We need a five-axis universal machining centre for job shops that make moulds, housings and structural parts in steel and aluminium. They lose hours re-clamping, so one clamping has to do five sides and the angles between. The biggest part is a round blank 800 mm across and 500 mm tall, up to 650 kg, held with ordinary 14 mm T-slot clamps and brought in by overhead crane. Many parts have deep pockets, and chips mustn't lie in them or pile up in the machine during a long run. Plan on 150 machines a year.

Customers keep their HSK-A63 holders, so those are fixed. They want at least 50 tools on board, up to 400 mm long and 7 kg each, changed automatically and kept away from chips and coolant. The spindle should reach 14,000 rpm for aluminium and give 80 N m continuously for steel. Rapids should be at least 45 m/min on all three straight axes.

It goes into normal halls: at most 7 m long, 3.3 m wide over the body and 3.7 m high, and under 27 tonnes. The operator's panel may stand outside that width. The hall gives us 400 V three-phase at 125 A, and 6 bar air. Nobody may be able to reach anything that moves under power, and nothing heavy may drop or tip if the supply fails. Coolant has to stay inside.

---

**What an 800 mm blank asks of the axes**

I start with the part. For its top face I want the blank tipped towards a horizontal spindle, because chips then fall out of the pockets. That face spans 400 mm either side of the tilt axis, so the part and spindle must move 800 mm relative to each other vertically, plus run-off. I take 1,020 mm, which leaves 110 mm at each end. Sideways I take 800 mm: the cutter's centre reaches the rim, and turning the table does the rest.

Along the spindle, a 220 mm tool should reach the middle of the part, and a 400 mm tool should withdraw behind a wall to be changed. That gives 970 mm, including 45 mm to draw off the holder and 85 mm of room behind the wall.

The cutting load follows from the torque. 80 N m on a 50 mm cutter is 80/0.025 = 3.2 kN. At the rim, 400 mm out, that is 1,280 N m on a rotary axis.

**Who moves, the spindle or the part**

One choice is to give the spindle all three straight axes and let the table only tilt and turn. That lifts less mass, but the spindle then pierces the work area's rear wall at a place that moves both sideways and up. The wall would need covers in two directions, and the tool changer would have to meet the spindle at a set height.

I let the part rise instead. The spindle stays 1,500 mm above the floor on a saddle (X) and a slide (Z), and one sideways telescopic cover closes the wall. The price is weight: I estimate 2.9 t for slide, arm and table, so 3.55 t with the part, or 35 kN. A 95 N m motor on a 20 mm lead gives 2π × 95/0.020 × 0.9 = 27 kN, so one drive cannot lift it. Two, on two 50 mm screws, give 54 kN without a counterweight.

**One arm or a cradle**

A cradle held at both ends is stiffer, but here it must also rise a metre, so it needs a second column. A mirror image of the first would make the body more than 3.4 m wide before handles, over the limit.

I take a one-sided arm. The part alone loads its bearing with 650 × 9.81 × 0.737 = 4.7 kN m, so I use a 350 × 540 mm crossed roller bearing. The tilt motor rides in a window through the column, with 15 mm at each side of its housing.

The arm tilts from −185° to +45°, so the table can hang upside down over the conveyor. A blank of full size sweeps a radius of √(400² + 400²) = 566 mm; the nearest thing behind it is a drip rail at 626 mm.

Both rotary axes have ring motors, which have no gear play but hold nothing when dead. I estimate the tilting moment at 3,200 N m. The motor gives 5,200 N m, and a spring-set brake holds 6,500 N m. The table has a 1,000 N m motor, which is too little for the 1,280 N m case, so a thin steel sleeve clamps its shaft under 80 bar oil. The sleeve needs about 23 bar just to close its 0.03 mm gap. The rest gives 5.7 N/mm² × π × 180 × 68 mm × 0.1 friction × 0.09 m ≈ 2,000 N m. With the oil gone it lets go, so a spring-set brake must replace it before release.

**Spindle and tools**

The spindle has a built-in 32 kW, 100 N m motor and runs to 16,000 rpm. Four 70 mm bore bearings at the nose then see 90 × 16,000 = 1.44 million mm/min, which calls for ceramic balls and oil-air lubrication. A roller bearing at the rear floats, so the shaft can grow as it warms.

For a change the spindle withdraws into a tunnel and a shutter opens at its side. A double gripper swaps the tool there, out of the chips. The magazine is a disc with 60 places on a 750 mm radius. With one half full, 30 tools of 7 kg pull with 30 × 7 × 9.81 × 0.75 × 2/π = 984 N m. A 14 N m motor through 100:1 gives about 1,260 N m. The magazine's stand rises 500 mm ahead of the holders' faces, clear of the longest tool.

**Iron, sheet and bought parts**

At 150 a year, patterns make sense for the heavy parts and press tools do not for the panels. Bed, column, saddle and Y slide are sand-cast in GJL-300; arm and Z slide are in ductile iron. They are stress-relieved, then milled on a portal. Casting asks for cored cells with openings for the cores, and for raised pads, so that only the seats are cut. The column is a separate casting, held by ten M30 screws and two dowels reamed through both.

The spindle shaft is 16MnCr5, turned, gun-drilled, hardened at the nose, ground and balanced. Panels are 2.5 mm sheet, laser-cut, folded and powder coated on a welded tube frame. The liners are stainless, because they stand in coolant.

I buy rails, screws, motors, rotary bearings, scales, way covers, tool clips, conveyor, pumps and controls. Leads of 25, 20 and 30 mm give 65, 50 and 80 m/min with every screw under 2,700 rpm.

**Getting the blank in, and the chips out**

The door is a quarter-round shell of 1,250 mm radius that carries its own piece of roof. It swings 64° into a tower at the left, so front and top open together. Chips slide down two chutes onto a conveyor that runs through the bed and discharges at the rear. The left chute slopes only 24°, so a nozzle flushes it.

**Order of assembly**

The bed is levelled on ten wedges and the column aligned on it. Rails, screw drives, saddle and slides follow, with the lower rear liner before the tunnel. The spindle is built and balanced aside, then pushed into its slide. Magazine, changer, fluid units and conveyor come next, then the round front's lower parts. Arm and table go in as one unit. The frame comes down over everything, followed by cabinet, liners, doors, panels, roofs, tank and console. Last come wiring, pipes, calibration and a test cut.

**Check against the brief**

- Part 800 × 500 mm, five sides: met. The spindle reaches 610 mm above the table, and the room suits parts 900 mm across.
- 650 kg: met on drive force, 54 kN against 35 kN. The masses are estimates.
- T-slots and holders: HSK-A63 is met. The slots are 14 mm, but clamping is missed for the full-size blank: it overhangs the 770 mm table all round and leaves no slot free beside it. A wider table has to be worked out against the arm's neck.
- Crane loading: met, with a catch. The open roof is a wedge, so a full-size blank must come down at least 230 mm to the right and front of the table's centre (320 mm gives it 50 mm all round), then move across below the roof.
- Chips: the layout serves this; long runs are to be tested.
- Tools: 60 places; a 400 mm tool withdraws 85 mm behind the wall; clips take 8 kg. Met on number, length and weight; the hand-over from clip to gripper is to be tested. Wall and shutter are there to keep chips and coolant off them; how well they seal needs a trial.
- Spindle: 16,000 rpm and 100 N m. Met.
- Rapids: X and Z are met, at 65 and 80 m/min. The lift isn't shown: raising a full load at 45 m/min takes 35 kN × 0.75 m/s / 0.9 = 29 kW of its motors' 30 kW, so their torque at 2,250 rpm has to be checked, or larger ones chosen.
- Size: 6.24 m long, and at most 6.7 m with the console swung forward; 2.98 m wide over handles; 3.33 m high. Met as drawn; the bin's shroud has yet to be fitted into the length.
- Mass: an estimated 23.7 t dry, about 25.2 t with coolant, part and 60 tools of 7 kg. Only 7% is left to 27 t, on estimates, so this stays unproven until the castings are weighed.
- Supply: 60 kW is 60,000/(√3 × 400) = 87 A at unity power factor, or 108 A at 0.8, against 125 A, and air is 6 bar. Met on that estimate.
- Guarding: seven guard locks and fixed, screwed covers, but missed at the conveyor's discharge, where a hand can reach the belt about 260 mm up the open chute. A shroud must close in the chip bin there, with a switched door that stops the belt; its depth has to be worked out against the 0.3 m left to 7 m with the console forward. The stopping times are to be tested.
- Supply failure: the tilt brake holds twice the estimated moment. Missed for the lift if one motor's brake fails: each carries 55 N m, but must then hold the whole 35,000 × 0.020/(2π) = 111 N m. Stronger brakes have to be chosen and tested; they may lengthen the motors, and the opening door's roof passes only 83 mm above the front one. Missed too for an off-centre part on a tilted table, since the table's clamp needs oil pressure. A spring-set brake that oil releases must take the place of the table's sleeve and use its oil line, sized for the 1,280 N m cut plus the worst off-centre part. Whether it fits there is to be worked out: the bowl can hardly deepen, since raised and upturned it clears the door's roof by only 37 mm.
- Coolant tightness: to be tested.
- 150 a year: the processes suit it; not costed.

Some weak spots stay open, the first above all. The table's clamp needs oil pressure, so an off-centre part on a tilted table could turn once the pressure is gone. Full 9 kN drilling thrust is only safe within about 220 mm of the table's axis; for the rim the new brake must hold 9 × 0.4 = 3.6 kN m, or the control must limit the thrust. Cutters are limited to about 70 mm across by the 78.5 mm pitch and the tool sensor; the buyer has yet to be asked if that will do. A clip needs about 150 N to let go, and the gripper holds with about 205 N, so that margin needs an early test. Cables to the table twist through the whole 230° of tilt, 160° a metre either way, which their torsion rating must cover. And some 1,600 pieces of 400 kinds are a lot to assemble.

I haven't yet put the bin's shroud, the wider table, its brake or the stronger lift brakes into the model below. All four hold up its release.

design.py (build123d, millimetres) builds the pieces and their assembly, and ends with product, the parts list, where each made piece names the folder of its shop programs. Its other words: bodies: what moves as one, the first standing still; joins: how the copies of a body hold; joints: a tree, each at 0 in the pose drawn; stops: copies that meet at the end of a range; couples: gears, screws, belts and cables; followers: pushed along until they touch; springs: their two ends; cables: drawn only; order: each copy with the way it comes from, and how far; show: about six seconds of the product at work; limbs: a latch, tab or flap that bends as part of its piece; yearly: how many are made in a year; spec: the ratings, loads, sizes and flows of such a product; drives: what moves each axis; tools: tool points with their payload; tolerances: datums, sizes and fits that matter, by piece. Part 1 of 10:

FILE: design.py
"""Five-axis universal machining centre: a horizontal spindle on X and Z, a swivelling rotary table on Y.

The origin is on the floor under the table's centre. The machine's X runs along x, its Z along y and its Y along z.
Sizes come first, then the shared features, the pieces, and the erection, which places every copy and screw in order.
"""

import math
from collections import defaultdict
from contextlib import contextmanager
from functools import partial
from typing import NamedTuple

from build123d import *


X, Y, Z = Vector(1, 0, 0), Vector(0, 1, 0), Vector(0, 0, 1)
SIDES = (-1, 1)

X_RANGE, Y_RANGE, Z_RANGE, A_RANGE = (-400, 400), (-220, 800), (-180, 790), (-185, 45)
SPINDLE_Z, NOSE_Y, SWIVEL_Z = 1500, 400, 1210

# Enclosure
SHEET, LIP, FLANGE = 2.5, 20, 70  # bends have an inside radius of one thickness
LONG_FOLD, LONG_FOLD_R = 2500, 4  # longer ones take the wide die and this radius
LEFT, RIGHT, FRONT, REAR = -1860, 1000, -1000, 4060
HEM, WAIST, BAND, TOP = 40, 835, 2410, 2810
TOWER_SEAM, TOWER_RIGHT, TOWER_RETURN, TOWER_BACK = -955, -470, 84, 725
SKIRT_TOP, HOOD_FOOT, HOOD_KNEE, HOOD_LEAN, HOOD_R = 506, 514, 750, 243, 400
STRIP_LENGTH, STRIP_X, STRIP_Z, STRIP_PITCH = 330, -1555, 2020, 98
POST_X, POST_Y, POST_R = 820, 340, 45
SEAMS = (605, 1267.5, 1930, 2525, 3045, 3360)  # along the right wall
LOADING_Y, HATCH_Z, SIGHT_Z = (2625, 3010), (925, 1735), (1905, 2335)
VENT_Y, VENT_Z, VENT_PITCH, VENTS = 3835, 1000, 88, 15
STATION_AT, STATION_DEPTH = (2060, 1300), 22
DOOR_GAP, HINGE_PIN, HINGE_SWING = 3, 9, 120
HINGE_PITCH, HANDLE_Z, HANDLE_SPAN, HANDLE_HEIGHT = 685, 1085, 185, 90
FASCIA_X, FASCIA_Y, FASCIA_FOOT, FASCIA_LENGTH = -440, 360, 2650, 1260
STILE, BAY, SILL = 105, 1510, 365  # left wall
REAR_SEAM, ROOF_FRONT, ROOF_SPAN = -430, 720, 1110
HOSE_D, HOSE_Y, COLLECTOR_AT = 150, 1600, (-650, 2940)
CHILLER_AT, CHILLER_H, FAN_D, EXHAUST_OFFSET = (-1450, 1930), 1350, 420, 180
TUBE, TUBE_WALL, WIDE_TUBE, POST_FOOT, POST_LENGTH = 50, 4, 100, 80, 2725  # frame
DOOR_RAIL_Z = BAND - 40
WALL_RUN, CROSS_RUN, TRAY_FLOOR, TRAY_HALF = 885, 2390, 2722, 40  # cable trays under the roof
WALL_TRAY_Y, CROSS_TRAY_X = (660, 3360), (-950, 843)
FRAME_DEPTH, SCREW_DEPTH = 75, 50  # from the skin to the posts' backs, and to the panel screws

# Work door, apron and plinth share one centre; angles count from +x
DOOR_X, DOOR_Y = -420, 340
DOOR_R, DOOR_ARC, DOOR_SWING, DOOR_Z = 1250, (-93, 0), 64, (697, 2640)
WINDOW_ARC, WINDOW_Z, WINDOW_R = (-50.8, -4.4), (1095, 2065), 90
SURROUND_ARC, SURROUND_Z, SURROUND_T = (-68.3, -1), (995, 2165), 2
PANE_LAP, PANE_BAR = 33, 30
PANE_T, HOOP_T, HOOP_H, ROLLER_D, STILE_SIDE, STILE_WALL = 16, 12, 50, 40, 30, 3
APRON_R, APRON_TOP, PLINTH_R, PLINTH_TOP, APRON_ARC, RIB_T = 1300, 750, 1275, 366, (-92.1, -0.1), 6
SLOT_ARC, SLOT_Z = (-37.7, -5.3), (110, 224)
TRACK_R, TRACK_Z, TRACK_ARC = (1205, 1245), (680, 692), (-161, -1)

# Bed and column
WEDGE_H, DECK, BED_TOP, BED_WALL, BED_PLATE = 72, 360, 950, 35, 45
BED_X, BED_Y, BED_R = (LEFT + FRAME_DEPTH, RIGHT - FRAME_DEPTH), (FRONT + FRAME_DEPTH, REAR - FRAME_DEPTH), 1270
BLOCK_X, BLOCK_Y = (-900, 870), (652.5, 2400)
CHANNEL_HALF, CHANNEL_TOP, CHANNEL_FRONT = 245, 290, -670
CHUTE_X, CHUTE_Z, LEFT_SLOPE, RIGHT_SLOPE, CHUTE_R = 232, 280, 24, 37, 1200
COLUMN_FACE, COLUMN_FOOT, COLUMN_HEAD, COLUMN_TOP = -925, 420, 2580, 2625
WINDOW_HALF, COLUMN_WINDOW, MOTOR_NOTCHES = 335, (640, 2372), ((-900, -418), (452, 750))
PAD, CAST_R, TROUGH_HALF, DRAFT = 8, 12, 150, 1.5  # machined pads stand PAD above the cast skin
REGISTER_PLAY = 0.18  # of large pilots that are milled

# Work area
LINER_X, LINER_Y, LINER_FRONT, LINER_OPEN, LINER_BOSS, LINER_ROWS = -662.5, 650, -830, 445, 505, (720, 910)
COVER_Z, TUNNEL_Y, TUNNEL_T, TUNNEL_HALF = (1110, 1770), 660, 4, 330
MOUTH = ((-215, -255), (215, -255), (215, 0), (110, 200), (-110, 200), (-215, 0))  # about the spindle
EXTRACT_X, EXTRACT_Z, EXTRACT_W, EXTRACT_H = 370, 2090, 280, 230
EXTRACT_DEPTH, EXTRACT_OUTLET = 32, 2505
HOOD_HALF, HOOD_TOP, HOOD_END, HOOD_LIP, SADDLE_FRONT = 232, 1730, 1665, 26, 685  # tunnel
SHUTTER_END, SHUTTER_LIFT, BULKHEAD_SEAT, BULKHEAD_T, WIPER_T = 1310, 470, 472, 3, 3
HOOD_SLOTS = [(910, 1458, 27), (1300, 1570, 35)]  # start, height, half width
WEIR_Y = (1690, 1710)  # ends the tunnel's floor behind the bulkhead's last place
BULKHEAD_SCREWS = [(-170, -157), (170, -157), (0, 165)]  # about the spindle


# Telescopic covers: plates with ever longer windows lie one behind the other
class Cover(NamedTuple):
    width: int
    window: int  # half the window of the plate on the slide
    reach: int  # from the middle to each end of the frame
    travel: int  # with the overrun at both ends
    bead_pitch: int


X_OVERRUN, Y_OVERRUN = 30, 45  # the covers can run on so far while a nut squeezes its buffer
X_COVER = Cover(700, 247, BED_X[1], X_RANGE[1] - X_RANGE[0] + 2 * X_OVERRUN, 0)
Y_COVER = Cover(900, 215, (COLUMN_HEAD - COLUMN_FOOT) // 2, Y_RANGE[1] - Y_RANGE[0] + 2 * Y_OVERRUN, 35)
LEAF_T, LEAF_PITCH, LEAF_BAND, LEAVES, COVER_STRIP, COVER_PAD = 1.5, 2.75, 25, 4, 20, 6
SADDLE_NOSE = TUNNEL_Y + COVER_PAD + LEAF_T


# Linear guides and ball screws
class Guide(NamedTuple):
    width: float
    height: float
    waist: float
    pitch: float
    screw: int
    screw_length: int
    sink: float
    top: float
    gap: float
    flange_width: float
    body_width: float
    flange: float
    length: float
    block: float
    along: float
    across: float


GUIDE_45 = Guide(45, 38, 32, 105, 12, 45, 17, 70, 8, 86, 86, 16, 153.2, 106, 60, 60)
GUIDE_55 = Guide(53, 44, 38, 120, 14, 50, 20, 70, 10, 140, 98, 17, 183.7, 125.5, 95, 116)
X_RAIL, X_RAIL_Y, X_RAIL_Z, X_BLOCKS = 1440, (760, 1965), 970, 170
Y_RAIL, Y_RAIL_X, Y_RAIL_Y, Y_BLOCKS = 1920, -860, 372, 340
Z_RAIL, Z_RAIL_X, Z_RAIL_FRONT, Z_BLOCKS, Z_SEAT_EDGE = 1575, 170, 668, (550, 950), 205
SADDLE_Z, SADDLE_HALF, SADDLE_END = (X_RAIL_Z + GUIDE_55.top, 1250), 260, 2445
SCREW_D, JOURNAL_D, DRIVE_END_D = 50, 40, 35
SCREW_AXIS, SUPPORT_AXIS, MOTOR_SEAT, NUT_FACE, NUT_HOUSING = 115, 60, -301, 70, 100
NUT_FLANGE, NUT_BODY, BUFFER = 16, 104, 45
X_LEAD, X_SCREW_Y = 25, 1400
Y_LEAD, Y_SCREW_Y, Y_EAR = 20, 570, -300
Z_LEAD, Z_SCREW_X, Z_EAR = 30, -340, 890
X_NUT, Y_NUT, Z_NUT = BUFFER + NUT_FLANGE - X_RANGE[0], 2 * BUFFER + NUT_FLANGE + Y_RANGE[1], BUFFER + NUT_FLANGE + Z_RANGE[1]  # from the fixed shoulder
X_THREAD, Y_THREAD, Z_THREAD = [seat + NUT_BODY + BUFFER for seat in (X_NUT + X_RANGE[1], Y_NUT - Y_RANGE[0], Z_NUT - Z_RANGE[0])]
X_SHOULDER, Y_SHOULDER, Z_SHOULDER = -NUT_HOUSING / 2 - X_NUT, SWIVEL_Z + Y_EAR + Y_NUT, NOSE_Y + Z_EAR + Z_NUT
FREE_END = 9  # from a screw's far shoulder to the middle of its floating bearing
BRACKET_HALF, BRACKET_SOLE, BRACKET_PLATE, BRACKET_BORE, NUT_BORE = 115, 25, 30, 90, 75.04

# Linear scales
SCALE_W, SCALE_T, SCALE_ENDS, READER_L, READER_W, READER_OFFSET = 62, 37, 121, 76, 22, 43
SCALE_LENGTHS = {"X": 1040, "Y": 1140, "Z": 1040}  # each takes the overrun into the buffers too
X_READER, X_SCALE, Z_READER = (300, 907), 250, 850  # the last counts from the spindle's face
Z_SCALE = (-385, 1556)  # its middle, under the Z screw and outside the tunnel
Y_SCALE_FACE, READER_LUG = 415, 20


# Drag chains
class Chain(NamedTuple):
    inside: tuple
    outside: tuple
    radius: int
    pitch: int
    fixed_run: int
    moving_run: int

    @property
    def height(self):
        return 2 * self.radius + self.outside[0]


X_CHAIN = Chain((45, 150), (64, 176), 300, 67, 328, 328)
Y_CHAIN = Chain((35, 125), (50, 145), 250, 56, 460, 170)
Z_CHAIN = Chain((35, 125), (50, 145), 250, 56, 480, 185)
X_LOOP, Y_LOOP, Z_LOOP = (-102, 2540, DECK), (-1417, WINDOW_HALF - 6, 1070), (-545, 1095, 1193)  # under each loop's centre
CHAIN_BRACKET, CARRIER_T, SHELF_EDGE, EAR_END, TRAY_Y = 60, 5, -460, -430, (950, 1620)


class Servo(NamedTuple):
    square: float
    circle: float
    spigot: float
    spigot_height: float
    flange: float
    shaft: float
    shaft_length: float
    length: float


SERVO_130 = Servo(130, 145, 110, 6, 12, 24, 65, 280)
SERVO_180 = Servo(180, 200, 114.3, 3.2, 18, 42, 113, 290)
SERVO_220 = Servo(220, 235, 200, 4, 20, 55, 116, 440)

# Spindle; lengths count rearward from the HSK face
HSK_D, HSK_AT, HSK_TAPER, HSK_LENGTH, HSK_FLANGE, HSK_GROOVE, COOLANT_TUBE = 48.01, 6.3, 9.98, 32, 63, 18, 12  # HSK-A63
NOSE_D, NECK_D, BARREL_D, COLLAR_D, COLLAR_FLATS = 156, 168, 185, 276, 250
NOSE_END, NECK_END, COLLAR_AT = 40, 85, (180, 290)
CARTRIDGE_D, CARTRIDGE_FLANGE_D, CARTRIDGE_FLANGE, CARTRIDGE_END = 190, 240, (195, 240), 640
FRONT_BEARINGS, REAR_BEARING, STATOR_D, ROTOR_SEAT_D, SHRINK = (44, 64, 140, 160), 650, 170, 67, 0.06
BEARING_NIP = 0.02  # of the nose ring's spigot on the outer rings
JACKET_D, JACKET_AT = 189.8, (300, 592)  # the stator swells the housing by 0.05, so only its two ends fit the slide
SPRING_AT, COVER_END, DRAWBAR_STOP, RELEASE, RELEASE_GAP = (320, 620), 700, 150, 8, 4  # tool clamp
HSK_FLOOR, KNOCK_OUT, WEDGE_ANGLE, WEDGE_FOOT, SEGMENT_CLOSE, EMPTY_TRAVEL = 6, 0.5, 12, (12.05, 18), 3.3, 3
HSK_FRONT, HSK_KEYWAYS, HSK_KEYWAY_FLOOR = 26, (18, 16), 26.5  # HSK-A63 flange: the clip takes its wide keyway, the gripper its narrow one
STATOR_AT, ROTOR_AT, PULSE_WHEEL_AT, DRIVE_RING_AT = (305, 605), (340, 570), (614, 626), (33, 47)
CYLINDER_END, SIGNAL_RING_AT, SWITCH_HOUSING_END = 790, (812, 824), 850
JACKET_SEALS, WATER_GROOVES, FEED_R, DUCT_R = (245, 261, 277, 293, 600), range(340, 565, 32), 107, 66
COOLANT_GROOVE, AIR_GROOVE, OIL_GROOVE, AIR_ANGLE, OIL_ANGLE, OIL_JET, PURGE_AT = 253, 269, 285, 210, 120, 112, 25
NOZZLE_ANGLES = [90 * k + turn for k in range(4) for turn in (-14, 14)]
Z_SLIDE_END = 1030

# Swivel arm and table
TABLE_D, TABLE_T, TABLE_DROP, T_SLOT, T_SLOT_PITCH, T_SLOTS = 770, 80, 100, 14, 100, 7
ARM_BACK, ARM_FACE, ARM_R = -650, -555, 410
BOWL_R, BOWL_TOP, BOWL_KNEE, BOWL_BOTTOM, BOWL_FOOT_R = 400, 185, 390, 520, 275  # depths below the A axis
ARM_WALL = 25
SLIDE_HALF, SLIDE_HIGH, SLIDE_PAD, SLIDE_FACE, SLIDE_BACK = 450, 460, 16, 30, 140  # Y slide, depths behind the arm
RING_ID, RING_OD, RING_B, RING_CIRCLES = 350, 540, 45, (385, 505)  # crossed roller bearings
A_RING, A_MOTOR, A_HOUSING_R = 65, (190, 490), 320
B_RING, B_MOTOR = 210, (275, 425)
A_SHAFT_D, A_SHAFT_END, B_SHAFT_D, B_SHAFT_END, TABLE_PILOT = 240, 640, 180, 512, 120
A_STATOR_CIRCLE, B_STATOR_CIRCLE, WATER_ANGLES, CABLE_ANGLE = 522, 350, (80, 100), 150
LEVER_ANGLE, LEVER_HALF, LEVER_R, LEVER_AT, OVERTRAVEL = 110, 25, 240, (635, 665), 1  # stop of the A axis
ABSORBER_D, ABSORBER_OUT, ABSORBER_LUG = 45, 69, (10, 60)
COVER_SPIGOT, BRAKE_D, BRAKE_AT, BRAKE_KEY, LID_GAP = 6, 380, (40, 110), (20, 6), 1.6
CORE_PLUGS, TABLE_SEAL_D = [(-290, 200), (290, 200), (-200, 60)], (716, 740)

# Tool magazine and changer
MAGAZINE_X, MAGAZINE_Y, TOOL_PLACES, TOOL_CIRCLE_R = 698, 3240, 60, 750
LOADED_PLACES = (*range(4, 11), 29, 31)  # place 0, at the changer, is that of the tool in the spindle
DISC_R, DISC_T, HUB_R, HUB_T, HUB_BEARING, HUB_SEAT = 700, 12, 360, 20, (45, 73), 113
BEAM_SIDE, BEAM_LENGTH, BEAM_SCREWS, CLIP_SCREW, CLIP_PIN = 100, 730, (30, 130), -66, -92
GEARBOX_LENGTH, GEARBOX_SHAFT, GEARBOX_RATIO = 160, 75, 100
SHUTTLE_X, SHUTTLE_Y, SHUTTLE_RANGE, MODULE_Y = 795, 1990, (-748, 100), (1090, 2380)
MODULE_H, MODULE_FEET, CHANGER_POST, ACTUATOR_L, ACTUATOR_CIRCLE = 110, (45, 645, 1245), 230, 80, 110
GRIPPER_REACH, GRIPPER_OFFSET, GRIPPER_AHEAD, GRIPPER_RISE = 160, 240, 95, 130
TOOL_PULL = 45  # Z draws back so far from the gripped holder: its shank, the released draw cone, and 6.5 of room
CHANGE_X, CHANGE_Z = SHUTTLE_X - GRIPPER_OFFSET - GRIPPER_REACH, Z_RANGE[1] - TOOL_PULL  # the changer waits with the shutter up, and X brings the spindle here
SHUTTLE_CHAIN, SHUTTLE_LOOP = Chain((17, 35), (23, 42), 100, 30, 140, 435), (901, 1490, 826)
PARTITION_X, PARTITION_Y, PARTITION_FOOT, PARTITION_FLANGE = 185, 2450, 1045, 120
SIDE_WALL_X, SIDE_WALL_Y, MAGAZINE_LINES = 120, (2760, 3980), 1345
GATE_X, GATE_HALF, ACCESS_X, ACCESS_Z = (215, 760), 100, (130, 880), (1130, 1830)

# Rear unit
UNIT_X, UNIT_Z, UNIT_END, UNIT_BEVEL = (-420, 980), (866, 1870), 5170, (4750, 1420)
TANK_X, TANK_Z, TANK_END = (260, 980), (180, 857), 4980
CONVEYOR_HALF, CONVEYOR_MOUTH, HEAD_Y, HEAD_Z, REAR_PASSAGE = 235, (-640, 670), 5000, 1228, (0, 1000)

# Console
CONSOLE_AT, CONSOLE_TURN, CONSOLE_W, CONSOLE_T = (1710, -635, 1130), -23, 720, 35
DESK_LENGTH, DESK_SLOPE, SCREEN_LENGTH, SCREEN_SLOPE, CONSOLE_POCKET = 270, 44, 435, 80, 20
CONSOLE_FOOT = (0, 50, -150)
ARM_TUBE_D, ARM_TUBE_WALL, ARM_BEND_R, ARM_Z = 76.1, 5, 150, 165
ARM_PIVOT, ARM_ELBOW, ARM_KNEE, ARM_RISE = (745, 255), (900, -60), (1290, -150), 755
SWIVEL_H, SWIVEL_SOCKET, SWIVEL_SWING, ARM_RECESS, ARM_RANGE = 60, 45, 65, 275, (-50, 15)


# Screws: pitch, clearance hole, counterbore, cap head, key
THREADS = {4: (0.7, 4.5, 8, 7, 3), 5: (0.8, 5.5, 10, 8.5, 4), 6: (1, 6.6, 11, 10, 5), 8: (1.25, 9, 15, 13, 6), 10: (1.5, 11, 18, 16, 8),
           12: (1.75, 13.5, 20, 18, 10), 14: (2, 16, 23, 21, 12), 16: (2, 17.5, 26, 24, 14), 30: (3.5, 33, 50, 45, 22)}
PLUG_SIZES = {5: (6, 5), 8: (10, 8)}  # by the passage: thread and length
PIPE_THREADS = {"G1/8": (9.73, 0.907, 12), "G1/4": (13.16, 1.337, 16), "G3/8": (16.66, 1.337, 16)}  # ISO 228: diameter, pitch, depth
BUTTON_HEADS = {5: (9.5, 2.75, 3), 6: (10.5, 3.3, 4), 8: (14, 4.4, 5)}  # ISO 7380: diameter, height, key

BLUE, WHITE, CREAM, GREY, SILVER, DARK = "#0b489a paint", "#e6e6e2 paint", "#e4e2d4 paint", "#6b6c78 paint", "#c2c4c8 paint", "#3c4046 paint"
IRON, DUCTILE, MILD, PANEL, INOX, C45, ALLOY = ("cast iron GJL-300", "ductile iron GJS-600", "mild steel S235", "steel DC01",
                                                "stainless steel 304", "steel C45", "alloy steel 42CrMo4")
CASE_STEEL, BEARING_STEEL, ALUMINIUM, CAST_ALUMINIUM = "case-hardening steel 16MnCr5", "bearing steel 100Cr6", "aluminium 6061-T6", "aluminium A356"
STRUCTURAL, GALVANISED, PROFILE, GLAZING, POLYURETHANE = "structural steel S355", "galvanised steel DX51D", "aluminium 6063-T6", "PC", "rubber PU"
NITRILE, FLUORORUBBER = "rubber NBR", "rubber FKM"
ADD, CUT, KEEP = Mode.ADD, Mode.SUBTRACT, Mode.INTERSECT


# ---------------------------------------------------------------- Frames and shared features

def frame(origin, z=Z, x=X):
    return Plane(origin, x, z).location


def facing(origin, normal):
    """The frame of an upright face: y is up, z points out of it."""
    return frame(origin, normal, Z.cross(normal))


def spot(at, point):
    return (at * Pos(point)).position


def heading(at, way):
    return spot(at, way) - at.position


def polar(radius, angle, z=0):
    return Vector(radius * math.cos(math.radians(angle)), radius * math.sin(math.radians(angle)), z)


def circle_of(count, diameter, z=0, start=0):
    return [polar(diameter / 2, start + k * 360 / count, z) for k in range(count)]


def grid(xs, ys, zs):
    return [Vector(x, y, z) for x in xs for y in ys for z in zs]


def pair(half, middle=0):
    return middle - half, middle + half


HERE = Location()
DOOR = Pos(DOOR_X, DOOR_Y)
NOSE = Pos(0, NOSE_Y, SPINDLE_Z)
SPINDLE = facing(NOSE.position, Y)
TUNNEL = facing((0, TUNNEL_Y, SPINDLE_Z), -Y)
SWIVEL = Pos(0, 0, SWIVEL_Z)
A_AXIS = facing((ARM_BACK, 0, SWIVEL_Z), -X)
B_AXIS = frame(SWIVEL.position, -Z)
MAGAZINE = facing((MAGAZINE_X, MAGAZINE_Y, SPINDLE_Z), -X)
CHANGER = Pos(SHUTTLE_X, SHUTTLE_Y, BED_TOP + MODULE_H + CHANGER_POST + ACTUATOR_L) * Rot(0, 0, -90)
GRIPPER = CHANGER * facing((-GRIPPER_OFFSET, -GRIPPER_AHEAD, GRIPPER_RISE), -Y)
CONSOLE = Pos(CONSOLE_AT) * Rot(0, 0, CONSOLE_TURN)
DESK, SCREEN = Rot(DESK_SLOPE, 0, 0), Rot(SCREEN_SLOPE, 0, 0)  # within the console
PLANES = {"X": (Plane.YZ, X), "Y": (Plane.XZ, Y), "Z": (Plane.XY, Z)}


def radial(angle, radius, z):
    """The frame of a face that looks outward from the door's centre."""
    return DOOR * facing(polar(radius, angle, z), polar(1, angle))


def outline(corners):
    """A sketch through corners (u, v) or (u, v, radius)."""
    with BuildSketch() as sketch:
        Polygon(*[corner[:2] for corner in corners], align=None)
        for u, v, *radius in corners:
            if any(radius):
                fillet(sketch.vertices().sort_by_distance((u, v, 0))[0], radius[0])
    return sketch.sketch


def oblong(us, vs, radius=0):
    return [(us[0], vs[0], radius), (us[1], vs[0], radius), (us[1], vs[1], radius), (us[0], vs[1], radius)]


def prism(axis, corners, span, mode=ADD):
    """Extrudes an outline over span. Corners are (y, z) along X, (x, z) along Y and (x, y) along Z."""
    plane, way = PLANES[axis]
    return extrude(Pos(way * span[0]) * (plane * outline(corners)), span[1] - span[0], dir=way, mode=mode)


def block(xs, ys, zs, mode=ADD):
    with Locations((min(xs), min(ys), min(zs))):
        Box(*[max(span) - min(span) for span in (xs, ys, zs)], align=Align.MIN, mode=mode)


def rod(axis, diameter, span, centres=((0, 0),), mode=ADD):
    """Round bosses or bores over span, placed as the corners of a prism."""
    plane, way = PLANES[axis]
    with Locations(*[Pos(way * sum(span) / 2) * plane.location * Pos(*tuple(centre)[:2]) for centre in centres]):
        Cylinder(diameter / 2, span[1] - span[0], mode=mode)


def turned(corners, mode=ADD):
    """Revolves an outline of (radius, z) about Z."""
    return revolve(Plane.XZ * outline(corners), Axis.Z, mode=mode)


def stairs(start, steps):
    """The (radius, z) corners of a shaft or bore along Z from start, through steps (diameter, end)."""
    ends = [start] + [end for _, end in steps]
    return [(d / 2, z) for (d, end), begin in zip(steps, ends) for z in (begin, end)]


def stepped(start, steps, mode=ADD):
    turned([(0, start), *stairs(start, steps), (0, steps[-1][1])], mode)


def hollow_shaft(start, outside, inside, lead=1):
    """A bored shaft or ring along Z with a lead-in chamfer on each outer edge that has room for one."""
    points, corners = [Vector(corner) for corner in stairs(start, outside) + stairs(start, inside)[::-1]], []
    for before, point, after in zip(points[-1:] + points, points, points[1:] + points):
        legs = [before - point, after - point]
        if legs[0].cross(legs[1]).Z < 0 and min(leg.length for leg in legs) > 2 * lead:
            corners += [point + leg.normalized() * lead for leg in legs]
        else:
            corners.append(point)
    turned([(corner.X, corner.Y) for corner in corners])


def sleeve(inner, outer, span, mode=ADD):
    turned(oblong((inner / 2, outer / 2), span), mode)


def flutes(diameter, count, section, span, centre=(0, 0)):
    """Grooves (depth, width) along Z, evenly round a face of that diameter."""
    with Locations((*centre, sum(span) / 2)):
        with PolarLocations(diameter / 2, count):
            Box(2 * section[0], section[1], span[1] - span[0], mode=CUT)


def grille(diameter, top, centre=(0, 0), rings=4):
    """The ring slots of a fan's guard, between four spokes."""
    pitch = diameter / (2 * rings + 3)
    with BuildSketch(Plane((*centre, top))) as slots:
        for k in range(rings, 0, -1):
            Circle((k + 1) * pitch)
            Circle((k + 0.4) * pitch, mode=CUT)
        for turn in (45, 135):
            Rectangle(diameter, 6, turn, mode=CUT)
    extrude(slots.sketch, -8, mode=CUT)


def standard_motor(diameter, span, centre=(0, 0)):
    """An upright IEC motor: end shield, ribbed frame, and the fan's cowl."""
    rod("Z", diameter, span, [centre])
    flutes(diameter, 20, (9, 12), (span[0] + 20, span[1] - 55), centre)
    grille(diameter, span[1], centre)


def sector(radii, arc, zs, mode=ADD):
    """Part of a ring about Z."""
    revolve(Rot(0, 0, arc[0]) * (Plane.XZ * outline(oblong(radii, zs))), Axis.Z, arc[1] - arc[0], mode=mode)


def curved_bar(radii, arc, zs):
    with BuildPart() as bar:
        sector(radii, arc, zs)
    return bar.part


def wall_patch(radius, arc, zs, rounds, mode):
    """Cuts or keeps a patch of a round wall about Z, with edges square to the sheet; rounds are the corner radii at its two ends."""
    with BuildPart(mode=Mode.PRIVATE) as patch:
        centres = [angle - side * math.degrees(size / radius) for angle, size, side in zip(arc, rounds, SIDES)]
        sector(pair(20, radius), centres, zs)
        for angle, size, side in zip(centres, rounds, SIDES):
            with BuildSketch(Plane(facing(polar(radius, angle, sum(zs) / 2), polar(1, angle)))):
                with Locations((-side * size, 0)):
                    RectangleRounded(4 * size, zs[1] - zs[0], size)
                split(bisect_by=Plane.YZ, keep=Keep.TOP if side > 0 else Keep.BOTTOM)
            extrude(amount=20, both=True)
    add(patch.part, mode=mode)


def folded(corners, thickness=SHEET):
    """The section of a bent sheet. One face runs through corners, and the metal lies to its left; a third figure is that bend's outside radius."""
    points = [Vector(*corner[:2]) for corner in corners]
    lefts = [Z.cross(b - a).normalized() for a, b in zip(points, points[1:])]
    near, far = [], []
    for k, (point, corner) in enumerate(zip(points, corners)):
        before, after = lefts[max(k - 1, 0)], lefts[min(k, len(lefts) - 1)]
        other = point + (before + after) * (thickness / (1 + before.dot(after)))
        outside = corner[2] if len(corner) > 2 else 2 * thickness
        radii = (0, 0) if before is after else (outside, outside - thickness)[::1 if before.cross(after).Z > 0 else -1]
        near.append((point.X, point.Y, radii[0]))
        far.append((other.X, other.Y, radii[1]))
    return near + far[::-1]


def tray(width, height, left=FLANGE, right=FLANGE, bottom=LIP, top=LIP, thickness=SHEET):
    """A panel with its face on z = 0, a corner at the origin, and flanges of the given depths folded to -z."""
    bend = thickness + (LONG_FOLD_R if max(width, height) > LONG_FOLD else thickness)
    xs, ys = (bend * bool(left), width - bend * bool(right)), (bend * bool(bottom), height - bend * bool(top))
    block(xs, ys, (-thickness, 0))
    for axis, span, first, last, size in (("Y", ys, left, right, width), ("X", xs, bottom, top, height)):
        if first:
            prism(axis, folded([(2 * bend, 0), (0, 0, bend), (0, -first)], thickness), span)
        if last:
            prism(axis, folded([(size, -last), (size, 0, bend), (size - 2 * bend, 0)], thickness), span)


def box_tube(width, height, length, wall=TUBE_WALL):
    """Rectangular hollow section along Z."""
    prism("Z", oblong(pair(width / 2), pair(height / 2), 2 * wall), (0, length))
    prism("Z", oblong(pair(width / 2 - wall), pair(height / 2 - wall), wall), (0, length), CUT)


def core(axis, corners, span, radius=CAST_R):
    """The shape of a cored room: a prism whose floor and ceiling are filleted too."""
    with BuildPart() as room:
        prism(axis, corners, span)
        levels = room.edges().group_by(Axis((0, 0, 0), PLANES[axis][1]))
        fillet(levels[0] + levels[-1], radius)
    return room.part


def pocket(xs, ys, zs, radius=25):
    add(core("Z", oblong(xs, ys, radius), zs), mode=CUT)


def cells(xs, across, ys, along, zs, floor, wall=BED_WALL):
    """The cores of cells between ribs, each with its print down through the floor."""
    step_x, step_y = (xs[1] - xs[0] - wall) / across, (ys[1] - ys[0] - wall) / along
    with BuildPart() as cell:
        prism("Z", oblong(pair((step_x - wall) / 2), pair((step_y - wall) / 2), 25), zs)
        chamfer(cell.edges().filter_by(Plane.XY), CAST_R / 2)  # for the fillets of floor and ceiling
        rod("Z", round(0.6 * (min(step_x, step_y) - wall), -1), (floor, zs[0]))
    return [Pos(xs[0] + wall / 2 + (i + 0.5) * step_x, ys[0] + wall / 2 + (j + 0.5) * step_y) * cell.part for i in range(across) for j in range(along)]


def drafted(axis, corners, span, mode=ADD, draft=DRAFT):
    """A prism that narrows by the pattern's draft from the first end of span to the second."""
    plane, way = PLANES[axis]
    extrude(Pos(way * span[0]) * (plane * outline(corners)), (span[1] - span[0]) * plane.z_dir.dot(way), taper=draft, mode=mode)


def hsk_radius(depth):
    return (HSK_D - (depth - HSK_AT) / HSK_TAPER) / 2


# ---------------------------------------------------------------- Parts list and hole series

class Bore(NamedTuple):
    """One hole, from its mouth inward, in its piece's coordinates; kind is tapped, clear, counterbore, drilled or reamed."""
    kind: str
    at: tuple
    along: tuple
    d: float
    depth: float
    pitch: float = 0


def figures(vector, digits=3):
    return [round(value, digits) + 0.0 for value in Vector(vector)]


def series(kind, d, depth, mouths, along, pitch=0):
    return [Bore(kind, tuple(figures(mouth, 4)), tuple(figures(along, 7)), d, depth, pitch) for mouth in mouths]


def port(size, mouth, along, d, depth):
    """A pipe thread and the passage behind it."""
    major, pitch, deep = PIPE_THREADS[size]
    return series("tapped", major, deep, [mouth], along, pitch) + series("drilled", d, depth, [mouth], along)


def inward(kind, d, angle, z, radii, pitch=0):
    """A hole toward the Z axis, from the first radius to the second."""
    return series(kind, d, radii[0] - radii[1], [polar(radii[0], angle, z)], polar(-1, angle), pitch)


def plugged(d, angle, z, radii):
    """A cross drilling whose mouth is tapped for a sealing plug."""
    size, length = PLUG_SIZES[d]
    return inward("tapped", size, angle, z, (radii[0], radii[0] - length - 4), 1) + inward("drilled", d, angle, z, radii)


PIECES, MAKERS = {}, {}
PLACES, BORES, BODIES = defaultdict(list), defaultdict(list), defaultdict(list)


def record(name, bore):
    if bore not in BORES[name]:
        BORES[name].append(bore)
        if bore.kind == "tapped" and "bought" in PIECES[name]:
            end = figures(Vector(bore.at) + Vector(bore.along) * bore.depth)
            PIECES[name]["threads"] = [*PIECES[name].get("threads", []), {"male": False, "d": bore.d, "pitch": bore.pitch, "from": list(bore.at), "to": end}]


def listing(name, entry, holes):
    PIECES[name] = entry
    for bore in holes:
        record(name, bore)
    return lambda maker: MAKERS.setdefault(name, maker)


def made(name, material, finish, holes=(), **more):
    return listing(name, {"folder": name.lower().replace(" ", "_"), "material": material, "finish": finish, **more}, holes)


def bought(name, sold_as, material, finish, grams, holes=(), **more):
    return listing(name, {"bought": sold_as, "material": material, "finish": finish, "grams": grams, **more}, holes)


def standard(name, sold_as, **more):
    return listing(name, {"bought": sold_as, **more}, ())


def thread(male, d, pitch, span, x=0, y=0):
    return {"male": male, "d": d, "pitch": pitch, "from": [x, y, span[0]], "to": [x, y, span[1]]}


def drill(name):
    """Cuts the piece's listed holes, and those that the screwed joints of the erection ask of it."""
    run_ins = [0.05 if bore.kind == "clear" else 0.5 for bore in BORES[name]]
    tools = [Solid.make_cylinder(bore.d / 2, bore.depth + run_in, Plane(bore.at, z_dir=bore.along).offset(-run_in)) for bore, run_in in zip(BORES[name], run_ins)]
    if tools:
        add(tools, mode=CUT)


def make_cap_screw(d, length):  # ISO 4762
    with BuildPart() as screw:
        stepped(-length, [(d, 0), (THREADS[d][3], d)])
        with BuildSketch(Plane.XY.offset(d)):
            RegularPolygon(THREADS[d][4] / 2, 6, major_radius=False)
        extrude(amount=-0.55 * d, mode=CUT)
    return screw.part


def make_button_screw(d, length):  # ISO 7380
    head, high, key = BUTTON_HEADS[d]
    with BuildPart() as screw:
        turned([(0, -length), (d / 2, -length), (d / 2, 0), (head / 2, 0), (head / 2, 0.15 * high), (0.4 * head, 0.65 * high), (0.22 * head + 0.2, high), (0, high)])
        with BuildSketch(Plane.XY.offset(high)):
            RegularPolygon(key / 2, 6, major_radius=False)
        extrude(amount=-0.65 * high, mode=CUT)
    return screw.part


def socket_plug(steps, key):
    """A plug from z = 0 down through steps (diameter, end), with a hexagon socket."""
    with BuildPart() as plug:
        stepped(0, steps)
        with BuildSketch():
            RegularPolygon(key / 2, 6, major_radius=False)
        extrude(amount=0.4 * steps[-1][1], mode=CUT)
    return plug.part


@standard("Small plug", "ISO4026 M6x5")
def make_small_plug():  # set in sealant
    return socket_plug([(6, -4.4), (4.8, -5)], 3)


@bought("Large plug", "taper screw plug DIN906 M10x1, steel, hexagon socket 5", "steel", "zinc steel", 4, threads=[thread(True, 10, 1, (0, -8))])
def make_large_plug():
    return socket_plug([(10, -8)], 5)


def o_ring(bore, cord=3):
    with BuildPart() as ring:
        Torus((bore + cord) / 2, cord / 2)
    return ring.part


def o_ring_groove(d, z):
    """For a cord of 3, squeezed by a fifth."""
    sleeve(d - 4.8, d + 1, pair(2, z), CUT)


# ---------------------------------------------------------------- Bed, column and linear axes

@bought("Levelling wedge", "levelling wedge 250 x 160 x 72, 8000 kg", "cast iron", "grey paint", 15840)
def make_levelling_wedge():
    with BuildPart() as wedge:
        prism("Z", oblong(pair(125), pair(80), 6), (0, WEDGE_H))
        rod("Z", 28, (0, WEDGE_H), mode=CUT)
        with BuildSketch(Plane.YZ.offset(-125)):
            with Locations((0, WEDGE_H / 2)):
                RegularPolygon(15, 6, major_radius=False)
        extrude(amount=-18)
    return wedge.part


BED_EYES, COLUMN_EYES = [(-1690, -450), (-1100, 3700), (700, 3750), (700, 540)], [(-1130, y) for y in pair(400)]
DECK_PADS = [[(-660, FRONT), (-660, 660), (-910, 660), (-910, 820), (-1620, 820, 30), (-1620, -260, 30), (-1240, -690, 30), (-800, FRONT)],  # column
             oblong((-110, 225), pair(220, MAGAZINE_Y), 25), oblong((-450, 120), pair(95, X_LOOP[1]), 25),  # magazine stand, X chain
             *[oblong((LEFT, -1190), ys, 25) for ys in ((835, 950), (1450, 1640), (2220, 2390), (2520, 2680), (3720, 3900))],  # fluid units, cabinet
             *[oblong((875, RIGHT), pair(50, y), 20) for y in (2060, 2960, 3860)],  # right sill
             *[oblong(pair(65, x), pair(65, y), 60) for x, y in BED_EYES]]
TROUGH = SADDLE_Z[0] - NUT_FACE - SCREW_AXIS


def bed_cores():
    floor, top, trough_y = WEDGE_H + BED_WALL, BED_TOP - BED_PLATE, pair(TROUGH_HALF, X_SCREW_Y)
    low, rear = (floor, DECK - BED_PLATE), (BLOCK_Y[1] - BED_WALL, BED_Y[1])
    cores = [*cells((BED_X[0], -460), 3, (BED_Y[0], 850), 4, (floor, DECK - 70), WEDGE_H),  # under the column
             *cells((BED_X[0], BLOCK_X[0] + BED_WALL), 2, (850 - BED_WALL, BED_Y[1]), 7, low, WEDGE_H),
             *cells((BLOCK_X[0], -CHANNEL_HALF), 1, rear, 4, low, WEDGE_H), *cells((CHANNEL_HALF, BED_X[1]), 1, rear, 4, low, WEDGE_H),
             *cells((-495, -CHANNEL_HALF), 1, (-705, 695), 4, (floor, 260), WEDGE_H), *cells((CHANNEL_HALF, 520), 1, (-535, 695), 3, (floor, 280), WEDGE_H),  # under the chutes
             *cells((-495, -95), 1, (-890, CHANNEL_FRONT), 1, (floor, 245), WEDGE_H), *cells((485, BED_X[1]), 1, (425, 695), 1, (floor, 260), WEDGE_H)]
    for xs, under in (((BLOCK_X[0], -CHANNEL_HALF), WEDGE_H), (pair(CHANNEL_HALF + BED_WALL), CHANNEL_TOP), ((CHANNEL_HALF, BLOCK_X[1]), WEDGE_H)):
        cores += cells(xs, 1, (BLOCK_Y[0] + PAD, trough_y[0]), 2, (under + BED_WALL, top), under)
        cores += cells(xs, 1, pair(TROUGH_HALF + BED_WALL, X_SCREW_Y), 1, (under + BED_WALL, TROUGH - BED_PLATE), under)
        cores += cells(xs, 1, (trough_y[1], BLOCK_Y[1]), 2, (under + BED_WALL, top), under)
    return cores


@made("Bed", IRON, DARK, series("tapped", 48, 87, [(*eye, DECK) for eye in BED_EYES], -Z, 5))
def make_bed():
    skin, rise, front = DECK - PAD, DECK - CHUTE_Z, BLOCK_Y[0] + PAD
    with BuildPart() as hopper:  # the slopes that the chutes lie on
        prism("Y", [(-CHUTE_X, CHUTE_Z), (CHUTE_X, CHUTE_Z), (CHUTE_X + rise / math.tan(math.radians(RIGHT_SLOPE)), DECK),
                    (-CHUTE_X - rise / math.tan(math.radians(LEFT_SLOPE)), DECK)], (FRONT, LINER_Y))
        rod("Z", 2 * CHUTE_R + 5, (0, DECK), [(DOOR_X, DOOR_Y)], KEEP)
    with BuildPart() as plan:
        rod("Z", 2 * BED_R, (WEDGE_H, DECK), [(DOOR_X, DOOR_Y)])
        block((-500, RIGHT), (-910, 425), (0, DECK), KEEP)
        block((POST_X - 10, RIGHT), (POST_Y - 5, 425), (0, DECK), CUT)  # room for the corner post
        block((520, RIGHT), (FRONT, 425), (0, ARM_RECESS), CUT)  # the console arm swings here
        prism("Z", [(BED_X[0], BED_Y[0], 30), (-500, BED_Y[0]), (-500, 425), (BED_X[1], 425, 30), (BED_X[1], BED_Y[1], 30), (BED_X[0], BED_Y[1], 30)], (WEDGE_H, DECK))
    with BuildPart() as bed:
        block((LEFT, RIGHT), (FRONT, REAR), (WEDGE_H, skin))
        for pad in DECK_PADS:
            prism("Z", pad, (skin, DECK))
        with Locations(DOOR):  # pad of the door track and the plinth
            add(curved_bar((CHUTE_R - 15, BED_R + 5), (-105, 0), (skin, DECK)))
        add(plan.part, mode=KEEP)
        add(core("Z", oblong(BLOCK_X, (front, BLOCK_Y[1]), 25), (skin - CAST_R - 5, BED_TOP - PAD)))
        block(pair(CHANNEL_HALF), (CHANNEL_FRONT, LINER_Y), (0, DECK), CUT)  # conveyor channel
        prism("Y", oblong(pair(CHANNEL_HALF), (0, CHANNEL_TOP), CAST_R), (LINER_Y, REAR), CUT)
        add(hopper.part, mode=CUT)
        pocket((LEFT, 620), pair(TROUGH_HALF, X_SCREW_Y), (TROUGH - PAD, TOP))  # trough of the X screw
        prism("Z", oblong((X_SHOULDER + MOTOR_SEAT - 5, X_SHOULDER + 5), pair(BRACKET_HALF + 3, X_SCREW_Y), 8), (TROUGH - PAD, TROUGH))
        prism("Z", oblong(pair(30, X_SHOULDER + X_THREAD + FREE_END), pair(85, X_SCREW_Y), 8), (TROUGH - PAD, TROUGH + SCREW_AXIS - SUPPORT_AXIS))
        for y in X_RAIL_Y:
            block(pair(X_RAIL / 2), pair(40, y), (BED_TOP - PAD, X_RAIL_Z))
        block(pair(X_RAIL / 2), (X_RAIL_Y[0] + GUIDE_55.width / 2, X_RAIL_Y[0] + 40), (X_RAIL_Z, X_RAIL_Z + GUIDE_55.gap - 2))  # datum shoulder
        block(pair((SCALE_LENGTHS["X"] + SCALE_ENDS) / 2 + 5, X_SCALE), pair(SCALE_W / 2, X_READER[1] + READER_OFFSET), (BED_TOP - PAD, SADDLE_Z[0] - SCALE_T))
        for y in MODULE_FEET:
            prism("Z", oblong(pair(77, SHUTTLE_X), pair(35, MODULE_Y[0] + y), 8), (BED_TOP - BED_PLATE, BED_TOP))
        for z in LINER_ROWS:
            prism("Y", oblong((-580, 750), pair(18, z), 10), (BLOCK_Y[0], front))
        add(bed_cores(), mode=CUT)
        rod("Z", 120, (255, skin), BED_EYES[:3])  # bosses of the lifting threads
        drill("Bed")
    return bed.part


@made("Column", IRON, DARK, series("tapped", 36, 66, [(*eye, COLUMN_TOP) for eye in COLUMN_EYES], -Z, 4))
def make_column():
    skin, inner = COLUMN_FACE - PAD, -965
    plan = [(skin, -730), (skin, 700), (-1500, 700, 40), (-1500, 0, 200), (-1420, -290, 200), (-1250, -510, 200), (-960, -730, 20)]
    front_leg = [(inner, -370, 25), (-1305, -370, 20), (-1225, -483, 100), (inner, -680, 20)]
    rear_leg = oblong((-1465, inner), (370, 665), 25)
    cross_beam = [(inner, -WINDOW_HALF, 25), (inner, WINDOW_HALF, 25), (-1465, WINDOW_HALF, 25), (-1465, 5, 165), (-1388, -272, 100), (-1340, -WINDOW_HALF, 25)]
    storeys = [(400, 985), *[(1015 + 535 * k, 1520 + 535 * k) for k in range(3)]]
    with BuildPart() as column:
        prism("Z", plan, (DECK, COLUMN_TOP))
        prism("Z", oblong((-1600, COLUMN_FACE), (150, 800), 30), (DECK, COLUMN_FOOT))  # rear foot
        for zs in ((DECK, COLUMN_FOOT), (COLUMN_HEAD, COLUMN_TOP)):  # the ledges carry the liners and the Y covers
            prism("Z", [(LINER_X, LINER_FRONT), (LINER_X, LINER_Y), (skin, LINER_Y), (skin, -730)], zs)
        for ys in MOTOR_NOTCHES:  # the lift motors rise through the upper ledge and leave sideways
            prism("Z", oblong((COLUMN_FACE, LINER_X - 32), ys, 10), (COLUMN_HEAD, COLUMN_TOP), CUT)
        for ys in ((-810, -460), (460, LINER_Y)):
            block((LINER_X - 35, LINER_X), ys, (COLUMN_FOOT, LINER_BOSS))
        prism("X", oblong(pair(WINDOW_HALF), COLUMN_WINDOW, 120), (LEFT, COLUMN_FACE), CUT)
        add([core("Z", leg, storey) for leg in (front_leg, rear_leg) for storey in storeys], mode=CUT)
        rod("Y", 160, pair(385), [(-1100, z) for z in (870, 1270, 1800, 2190)], CUT)  # core holes toward the window
        rod("Y", 240, (660, 700), [(-1212, sum(storey) / 2) for storey in storeys], CUT)
        for zs in ((400, 600), (2400, 2590)):  # the cross beams are cored from behind
            add(core("Z", cross_beam, zs), mode=CUT)
            rod("X", 130, (LEFT, -1350), [(y, sum(zs) / 2) for y in (-120, 200)], CUT)
        rod("Z", 110, (COLUMN_TOP - 80, COLUMN_TOP), COLUMN_EYES)
        for side in SIDES:
            block((skin, Y_RAIL_X), (side * (WINDOW_HALF + 2), side * Y_SCALE_FACE), pair(Y_RAIL / 2, SPINDLE_Z))
            prism("X", oblong(pair(80, side * Y_SCREW_Y), pair(30, Y_SHOULDER - Y_THREAD - FREE_END), 8), (skin, COLUMN_FACE + SCREW_AXIS - SUPPORT_AXIS))
            prism("X", oblong(pair(BRACKET_HALF, side * Y_SCREW_Y), (Y_SHOULDER - 5, Y_SHOULDER - MOTOR_SEAT + 5), 8), (skin, COLUMN_FACE))
        block((Y_RAIL_X, Y_RAIL_X + GUIDE_55.gap - 2), (Y_RAIL_Y + GUIDE_55.width / 2, Y_SCALE_FACE - 3), pair(Y_RAIL / 2, SPINDLE_Z))  # datum shoulder
        block((skin, COLUMN_FACE), (665, 700), COVER_Z)  # pad of the X cover
        prism("Y", oblong(pair(75, Y_LOOP[0]), (Y_LOOP[2] - 100, Y_LOOP[2] + Y_CHAIN.fixed_run), 10), (Y_LOOP[1], WINDOW_HALF))
        drill("Column")
    return column.part


@standard("Column dowel", "ISO2338 20x100")
def make_column_dowel():
    with BuildPart() as dowel:
        rod("Z", 20, (0, 100))
        chamfer(dowel.edges().filter_by(GeomType.CIRCLE), 2)
    return dowel.part


def rail_section(guide, play=0):
    w, n, h = guide.width / 2 + play, guide.waist / 2 + play, guide.height
    half = [(w, -play), (w, 0.45 * h), (n, 0.58 * h), (n, 0.68 * h), (w, 0.8 * h), (w, 0.95 * h + play), (w - 0.05 * h, h + play)]
    return half + [(-u, v) for u, v in half[::-1]]


def rail(name, guide, length):
    with BuildPart() as bar:
        prism("X", rail_section(guide), pair(length / 2))
        drill(name)
    return bar.part


def carriage(name, guide):
    with BuildPart() as runner:
        block(pair(guide.block / 2), pair(guide.body_width / 2), (guide.gap, guide.top))
        block(pair(guide.block / 2), pair(guide.flange_width / 2), (guide.top - guide.flange, guide.top))
        block(pair(guide.length / 2), pair(guide.body_width / 2 - 1.5), (guide.gap, guide.top - 3))  # end caps with wipers
        prism("X", rail_section(guide, 0.05), pair(guide.length / 2), CUT)
        drill(name)
    return runner.part


X_GUIDE, Y_GUIDE, Z_GUIDE = ("roller profile rail guide 55, flanged carriages, 1440 long", "roller profile rail guide 55, flanged carriages, 1920 long",
                             "roller profile rail guide 45, square carriages, clip-in cover strip, 1575 long")
RAIL_STRIP = [(u, GUIDE_45.height - v) for u, v in ((-15, 0.3), (15, 0.3), (14.7, 0), (-14.7, 0))]  # a dovetail


@bought("X rail", X_GUIDE, "bearing steel", "ground steel", 21500)
def make_x_rail():
    return rail("X rail", GUIDE_55, X_RAIL)


@bought("X carriage", X_GUIDE, "bearing steel", "ground steel", 5400)
def make_x_carriage():
    return carriage("X carriage", GUIDE_55)


@bought("Y rail", Y_GUIDE, "bearing steel", "ground steel", 28700)
def make_y_rail():
    return rail("Y rail", GUIDE_55, Y_RAIL)


@bought("Y carriage", Y_GUIDE, "bearing steel", "ground steel", 5400)
def make_y_carriage():
    return carriage("Y carriage", GUIDE_55)

@bought("Z rail", Z_GUIDE, "bearing steel", "ground steel", 17000)
def make_z_rail():
    with BuildPart() as bar:
        add(rail("Z rail", GUIDE_45, Z_RAIL))
        prism("X", RAIL_STRIP, pair(Z_RAIL / 2), CUT)
    return bar.part


@bought("Rail strip", Z_GUIDE, "stainless steel", "bright steel", 112)
def make_rail_strip():  # a spring clip that slides into the rail's top, grips by its edges and covers the screws
    with BuildPart() as strip:
        prism("X", RAIL_STRIP, pair(Z_RAIL / 2))
    return strip.part


@bought("Z carriage", Z_GUIDE, "bearing steel", "ground steel", 3200)
def make_z_carriage():
    return carriage("Z carriage", GUIDE_45)


def ball_screw(length):
    """Along Z from the shoulder that seats on the fixed bearing."""
    with BuildPart() as screw:
        stepped(-158, [(DRIVE_END_D, -100), (JOURNAL_D, 0), (SCREW_D, length), (JOURNAL_D, length + 23)])
    return screw.part


def ball_nut(name):  # DIN 69051 flange, seated on z = 0
    with BuildPart() as nut:
        stepped(-NUT_FLANGE, [(110, 0), (75, NUT_BODY)])
        block(pair(60), pair(42.5), (-NUT_FLANGE, NUT_BODY), KEEP)
        rod("Z", SCREW_D + 0.1, (-NUT_FLANGE, NUT_BODY), mode=CUT)
        drill(name)
    return nut.part


X_SCREW, Y_SCREW, Z_SCREW = [f"ground ball screw and nut {SCREW_D} x {lead}, thread {length}"
                             for lead, length in ((X_LEAD, X_THREAD), (Y_LEAD, Y_THREAD), (Z_LEAD, Z_THREAD))]
JOURNAL_THREAD = [thread(True, JOURNAL_D, 1.5, (-100, -80))]


@bought("X screw", X_SCREW, "bearing steel", "bright steel", 16500, threads=JOURNAL_THREAD)
def make_x_screw():
    return ball_screw(X_THREAD)


@bought("X nut", X_SCREW, "bearing steel", "grey steel", 2460)
def make_x_nut():
    return ball_nut("X nut")


@bought("Y screw", Y_SCREW, "bearing steel", "bright steel", 19700, threads=JOURNAL_THREAD)
def make_y_screw():
    return ball_screw(Y_THREAD)


@bought("Y nut", Y_SCREW, "bearing steel", "grey steel", 2460)
def make_y_nut():
    return ball_nut("Y nut")


@bought("Z screw", Z_SCREW, "bearing steel", "bright steel", 18300, threads=JOURNAL_THREAD)
def make_z_screw():
    return ball_screw(Z_THREAD)


@bought("Z nut", Z_SCREW, "bearing steel", "grey steel", 2460)
def make_z_nut():
    return ball_nut("Z nut")


@bought("End buffer", "buffer ring 49 x 72 x 45", "polyurethane rubber", "#c89a30 plastic", 115)
def make_end_buffer():  # stretched over the screw
    return bearing_ring(SCREW_D - 1, 72, BUFFER)


@bought("Long buffer", "buffer ring 49 x 72 x 90", "polyurethane rubber", "#c89a30 plastic", 230)
def make_long_buffer():
    return bearing_ring(SCREW_D - 1, 72, 2 * BUFFER)


BK40, BF40 = "fixed screw support BK40, block 160 x 110, axis 60 high", "free screw support BF40, block 160 x 110, axis 60 high"
SUPPORT_SECTION = [(-80, -SUPPORT_AXIS), (80, -SUPPORT_AXIS), (80, 30), (50, 30), (50, 50), (-50, 50), (-50, 30), (-80, 30)]


@bought("Fixed support", BK40, C45, "blackened steel", 6012)
def make_fixed_support():
    with BuildPart() as housing:
        prism("Z", SUPPORT_SECTION, (-63, -2))
        block(pair(49), pair(49), (-81, -63))
        rod("Z", 59.1, (-81, 0), mode=CUT)
        drill("Fixed support")
    return housing.part


@bought("Fixed support ring", BK40, "bearing steel", "ground steel", 781)
def make_fixed_support_ring():
    with BuildPart() as ring:
        sleeve(JOURNAL_D, 59, (-83, 0))
    return ring.part


LIFT_SUPPORT = "heavy fixed screw support, block 160 x 122, axis 60 high, four 60 degree bearings 40 x 90 x 20 of which three carry, Ca 127 kN"


@bought("Lift support", LIFT_SUPPORT, C45, "blackened steel", 8900)
def make_lift_support():
    with BuildPart() as housing:
        prism("Z", SUPPORT_SECTION, (-63, -2))
        block(pair(51), (-52, 62), (-81, -2))
        rod("Z", 65.1, (-81, 0), mode=CUT)
        drill("Lift support")
    return housing.part


@bought("Lift support ring", LIFT_SUPPORT, "bearing steel", "ground steel", 1300)
def make_lift_support_ring():
    with BuildPart() as ring:
        sleeve(JOURNAL_D, 65, (-83, 0))
    return ring.part


@bought("Free support", BF40, C45, "blackened steel", 3256)
def make_free_support():
    with BuildPart() as housing:
        prism("Z", SUPPORT_SECTION, pair(18.5))
        rod("Z", 80.1, pair(18.5), mode=CUT)
        drill("Free support")
    return housing.part


@bought("Free support bearing", BF40, "bearing steel", "ground steel", 372)
def make_free_support_bearing():
    with BuildPart() as bearing:
        sleeve(JOURNAL_D, 80, pair(FREE_END))
    return bearing.part


def lock_nut(d, outside, width):
    with BuildPart() as nut:
        sleeve(d, outside, (0, width))
        with PolarLocations(outside / 2, 4):
            Box(6, 7, 3 * width, mode=CUT)
    return nut.part


@bought("Screw lock nut", "precision lock nut M40 x 1.5, 58 x 14, radial screws", C45, "blackened steel", 140, threads=[thread(False, 40, 1.5, (0, 14))])
def make_screw_lock_nut():
    return lock_nut(40, 58, 14)


def coupling(servo):
    with BuildPart() as bellows:
        rod("Z", 110, (0, 118))
        for k in range(4):
            sleeve(90, 110, pair(2, 47 + 8 * k), CUT)
        stepped(0, [(servo.shaft, 43), (70, 75), (DRIVE_END_D, 118)], CUT)
        for zs in ((0, 30), (88, 118)):  # the slits of the clamp hubs
            block(pair(0.5), (0, 55), zs, CUT)
    return bellows.part


@bought("Feed coupling", "bellows coupling with clamp hubs 300 N m, 110 x 118, bores 42 and 35", "aluminium", "aluminium", 2200)
def make_feed_coupling():
    return coupling(SERVO_180)


@bought("Lift coupling", "bellows coupling with clamp hubs 300 N m, 110 x 118, bores 55 and 35", "aluminium", "aluminium", 2100)
def make_lift_coupling():
    return coupling(SERVO_220)


def servo_case(name, servo):
    """The flange's face is on z = 0, the shaft points to +z and the plugs to +y."""
    half, back = servo.square / 2, 27 - servo.length
    with BuildPart() as case:
        block(pair(half), pair(half), (back, 0))
        chamfer(case.edges().filter_by(Axis.Z), 0.12 * half)
        for corner in circle_of(4, servo.circle + half, start=45):  # room for the screws
            prism("Z", oblong(pair(0.49 * half, corner.X), pair(0.49 * half, corner.Y), 0.13 * half), (back, -servo.flange), CUT)
        block(pair(42), pair(42), (-servo.length, back))  # encoder cover
        rod("Z", servo.spigot, (0, servo.spigot_height))
        rod("Y", 28, (half, 1.3 * half), [(x, back + 25) for x in pair(18)])  # power and encoder plugs
        rod("Z", servo.shaft + 0.1, (-0.8 * servo.length, servo.spigot_height), mode=CUT)
        drill(name)
    return case.part


def servo_shaft(servo):
    with BuildPart() as shaft:
        rod("Z", servo.shaft, (-0.75 * servo.length, servo.shaft_length))
        chamfer(shaft.edges().sort_by(Axis.Z)[-1], 1.5)
    return shaft.part


FEED_MOTOR, LIFT_MOTOR = "AC servo motor 180 flange, 7.5 kW, 48 N m, 400 V, plain shaft", "AC servo motor 220 flange, 15 kW, 95 N m, 400 V, plain shaft, brake"


@bought("Feed motor", FEED_MOTOR, "aluminium and steel", "black paint", 26100)
def make_feed_motor():
    return servo_case("Feed motor", SERVO_180)


@bought("Feed motor shaft", FEED_MOTOR, C45, "steel", 3900)
def make_feed_motor_shaft():
    return servo_shaft(SERVO_180)


@bought("Lift motor", LIFT_MOTOR, "aluminium and steel", "black paint", 67000)
def make_lift_motor():
    return servo_case("Lift motor", SERVO_220)


@bought("Lift motor shaft", LIFT_MOTOR, C45, "steel", 8840)
def make_lift_motor_shaft():
    return servo_shaft(SERVO_220)
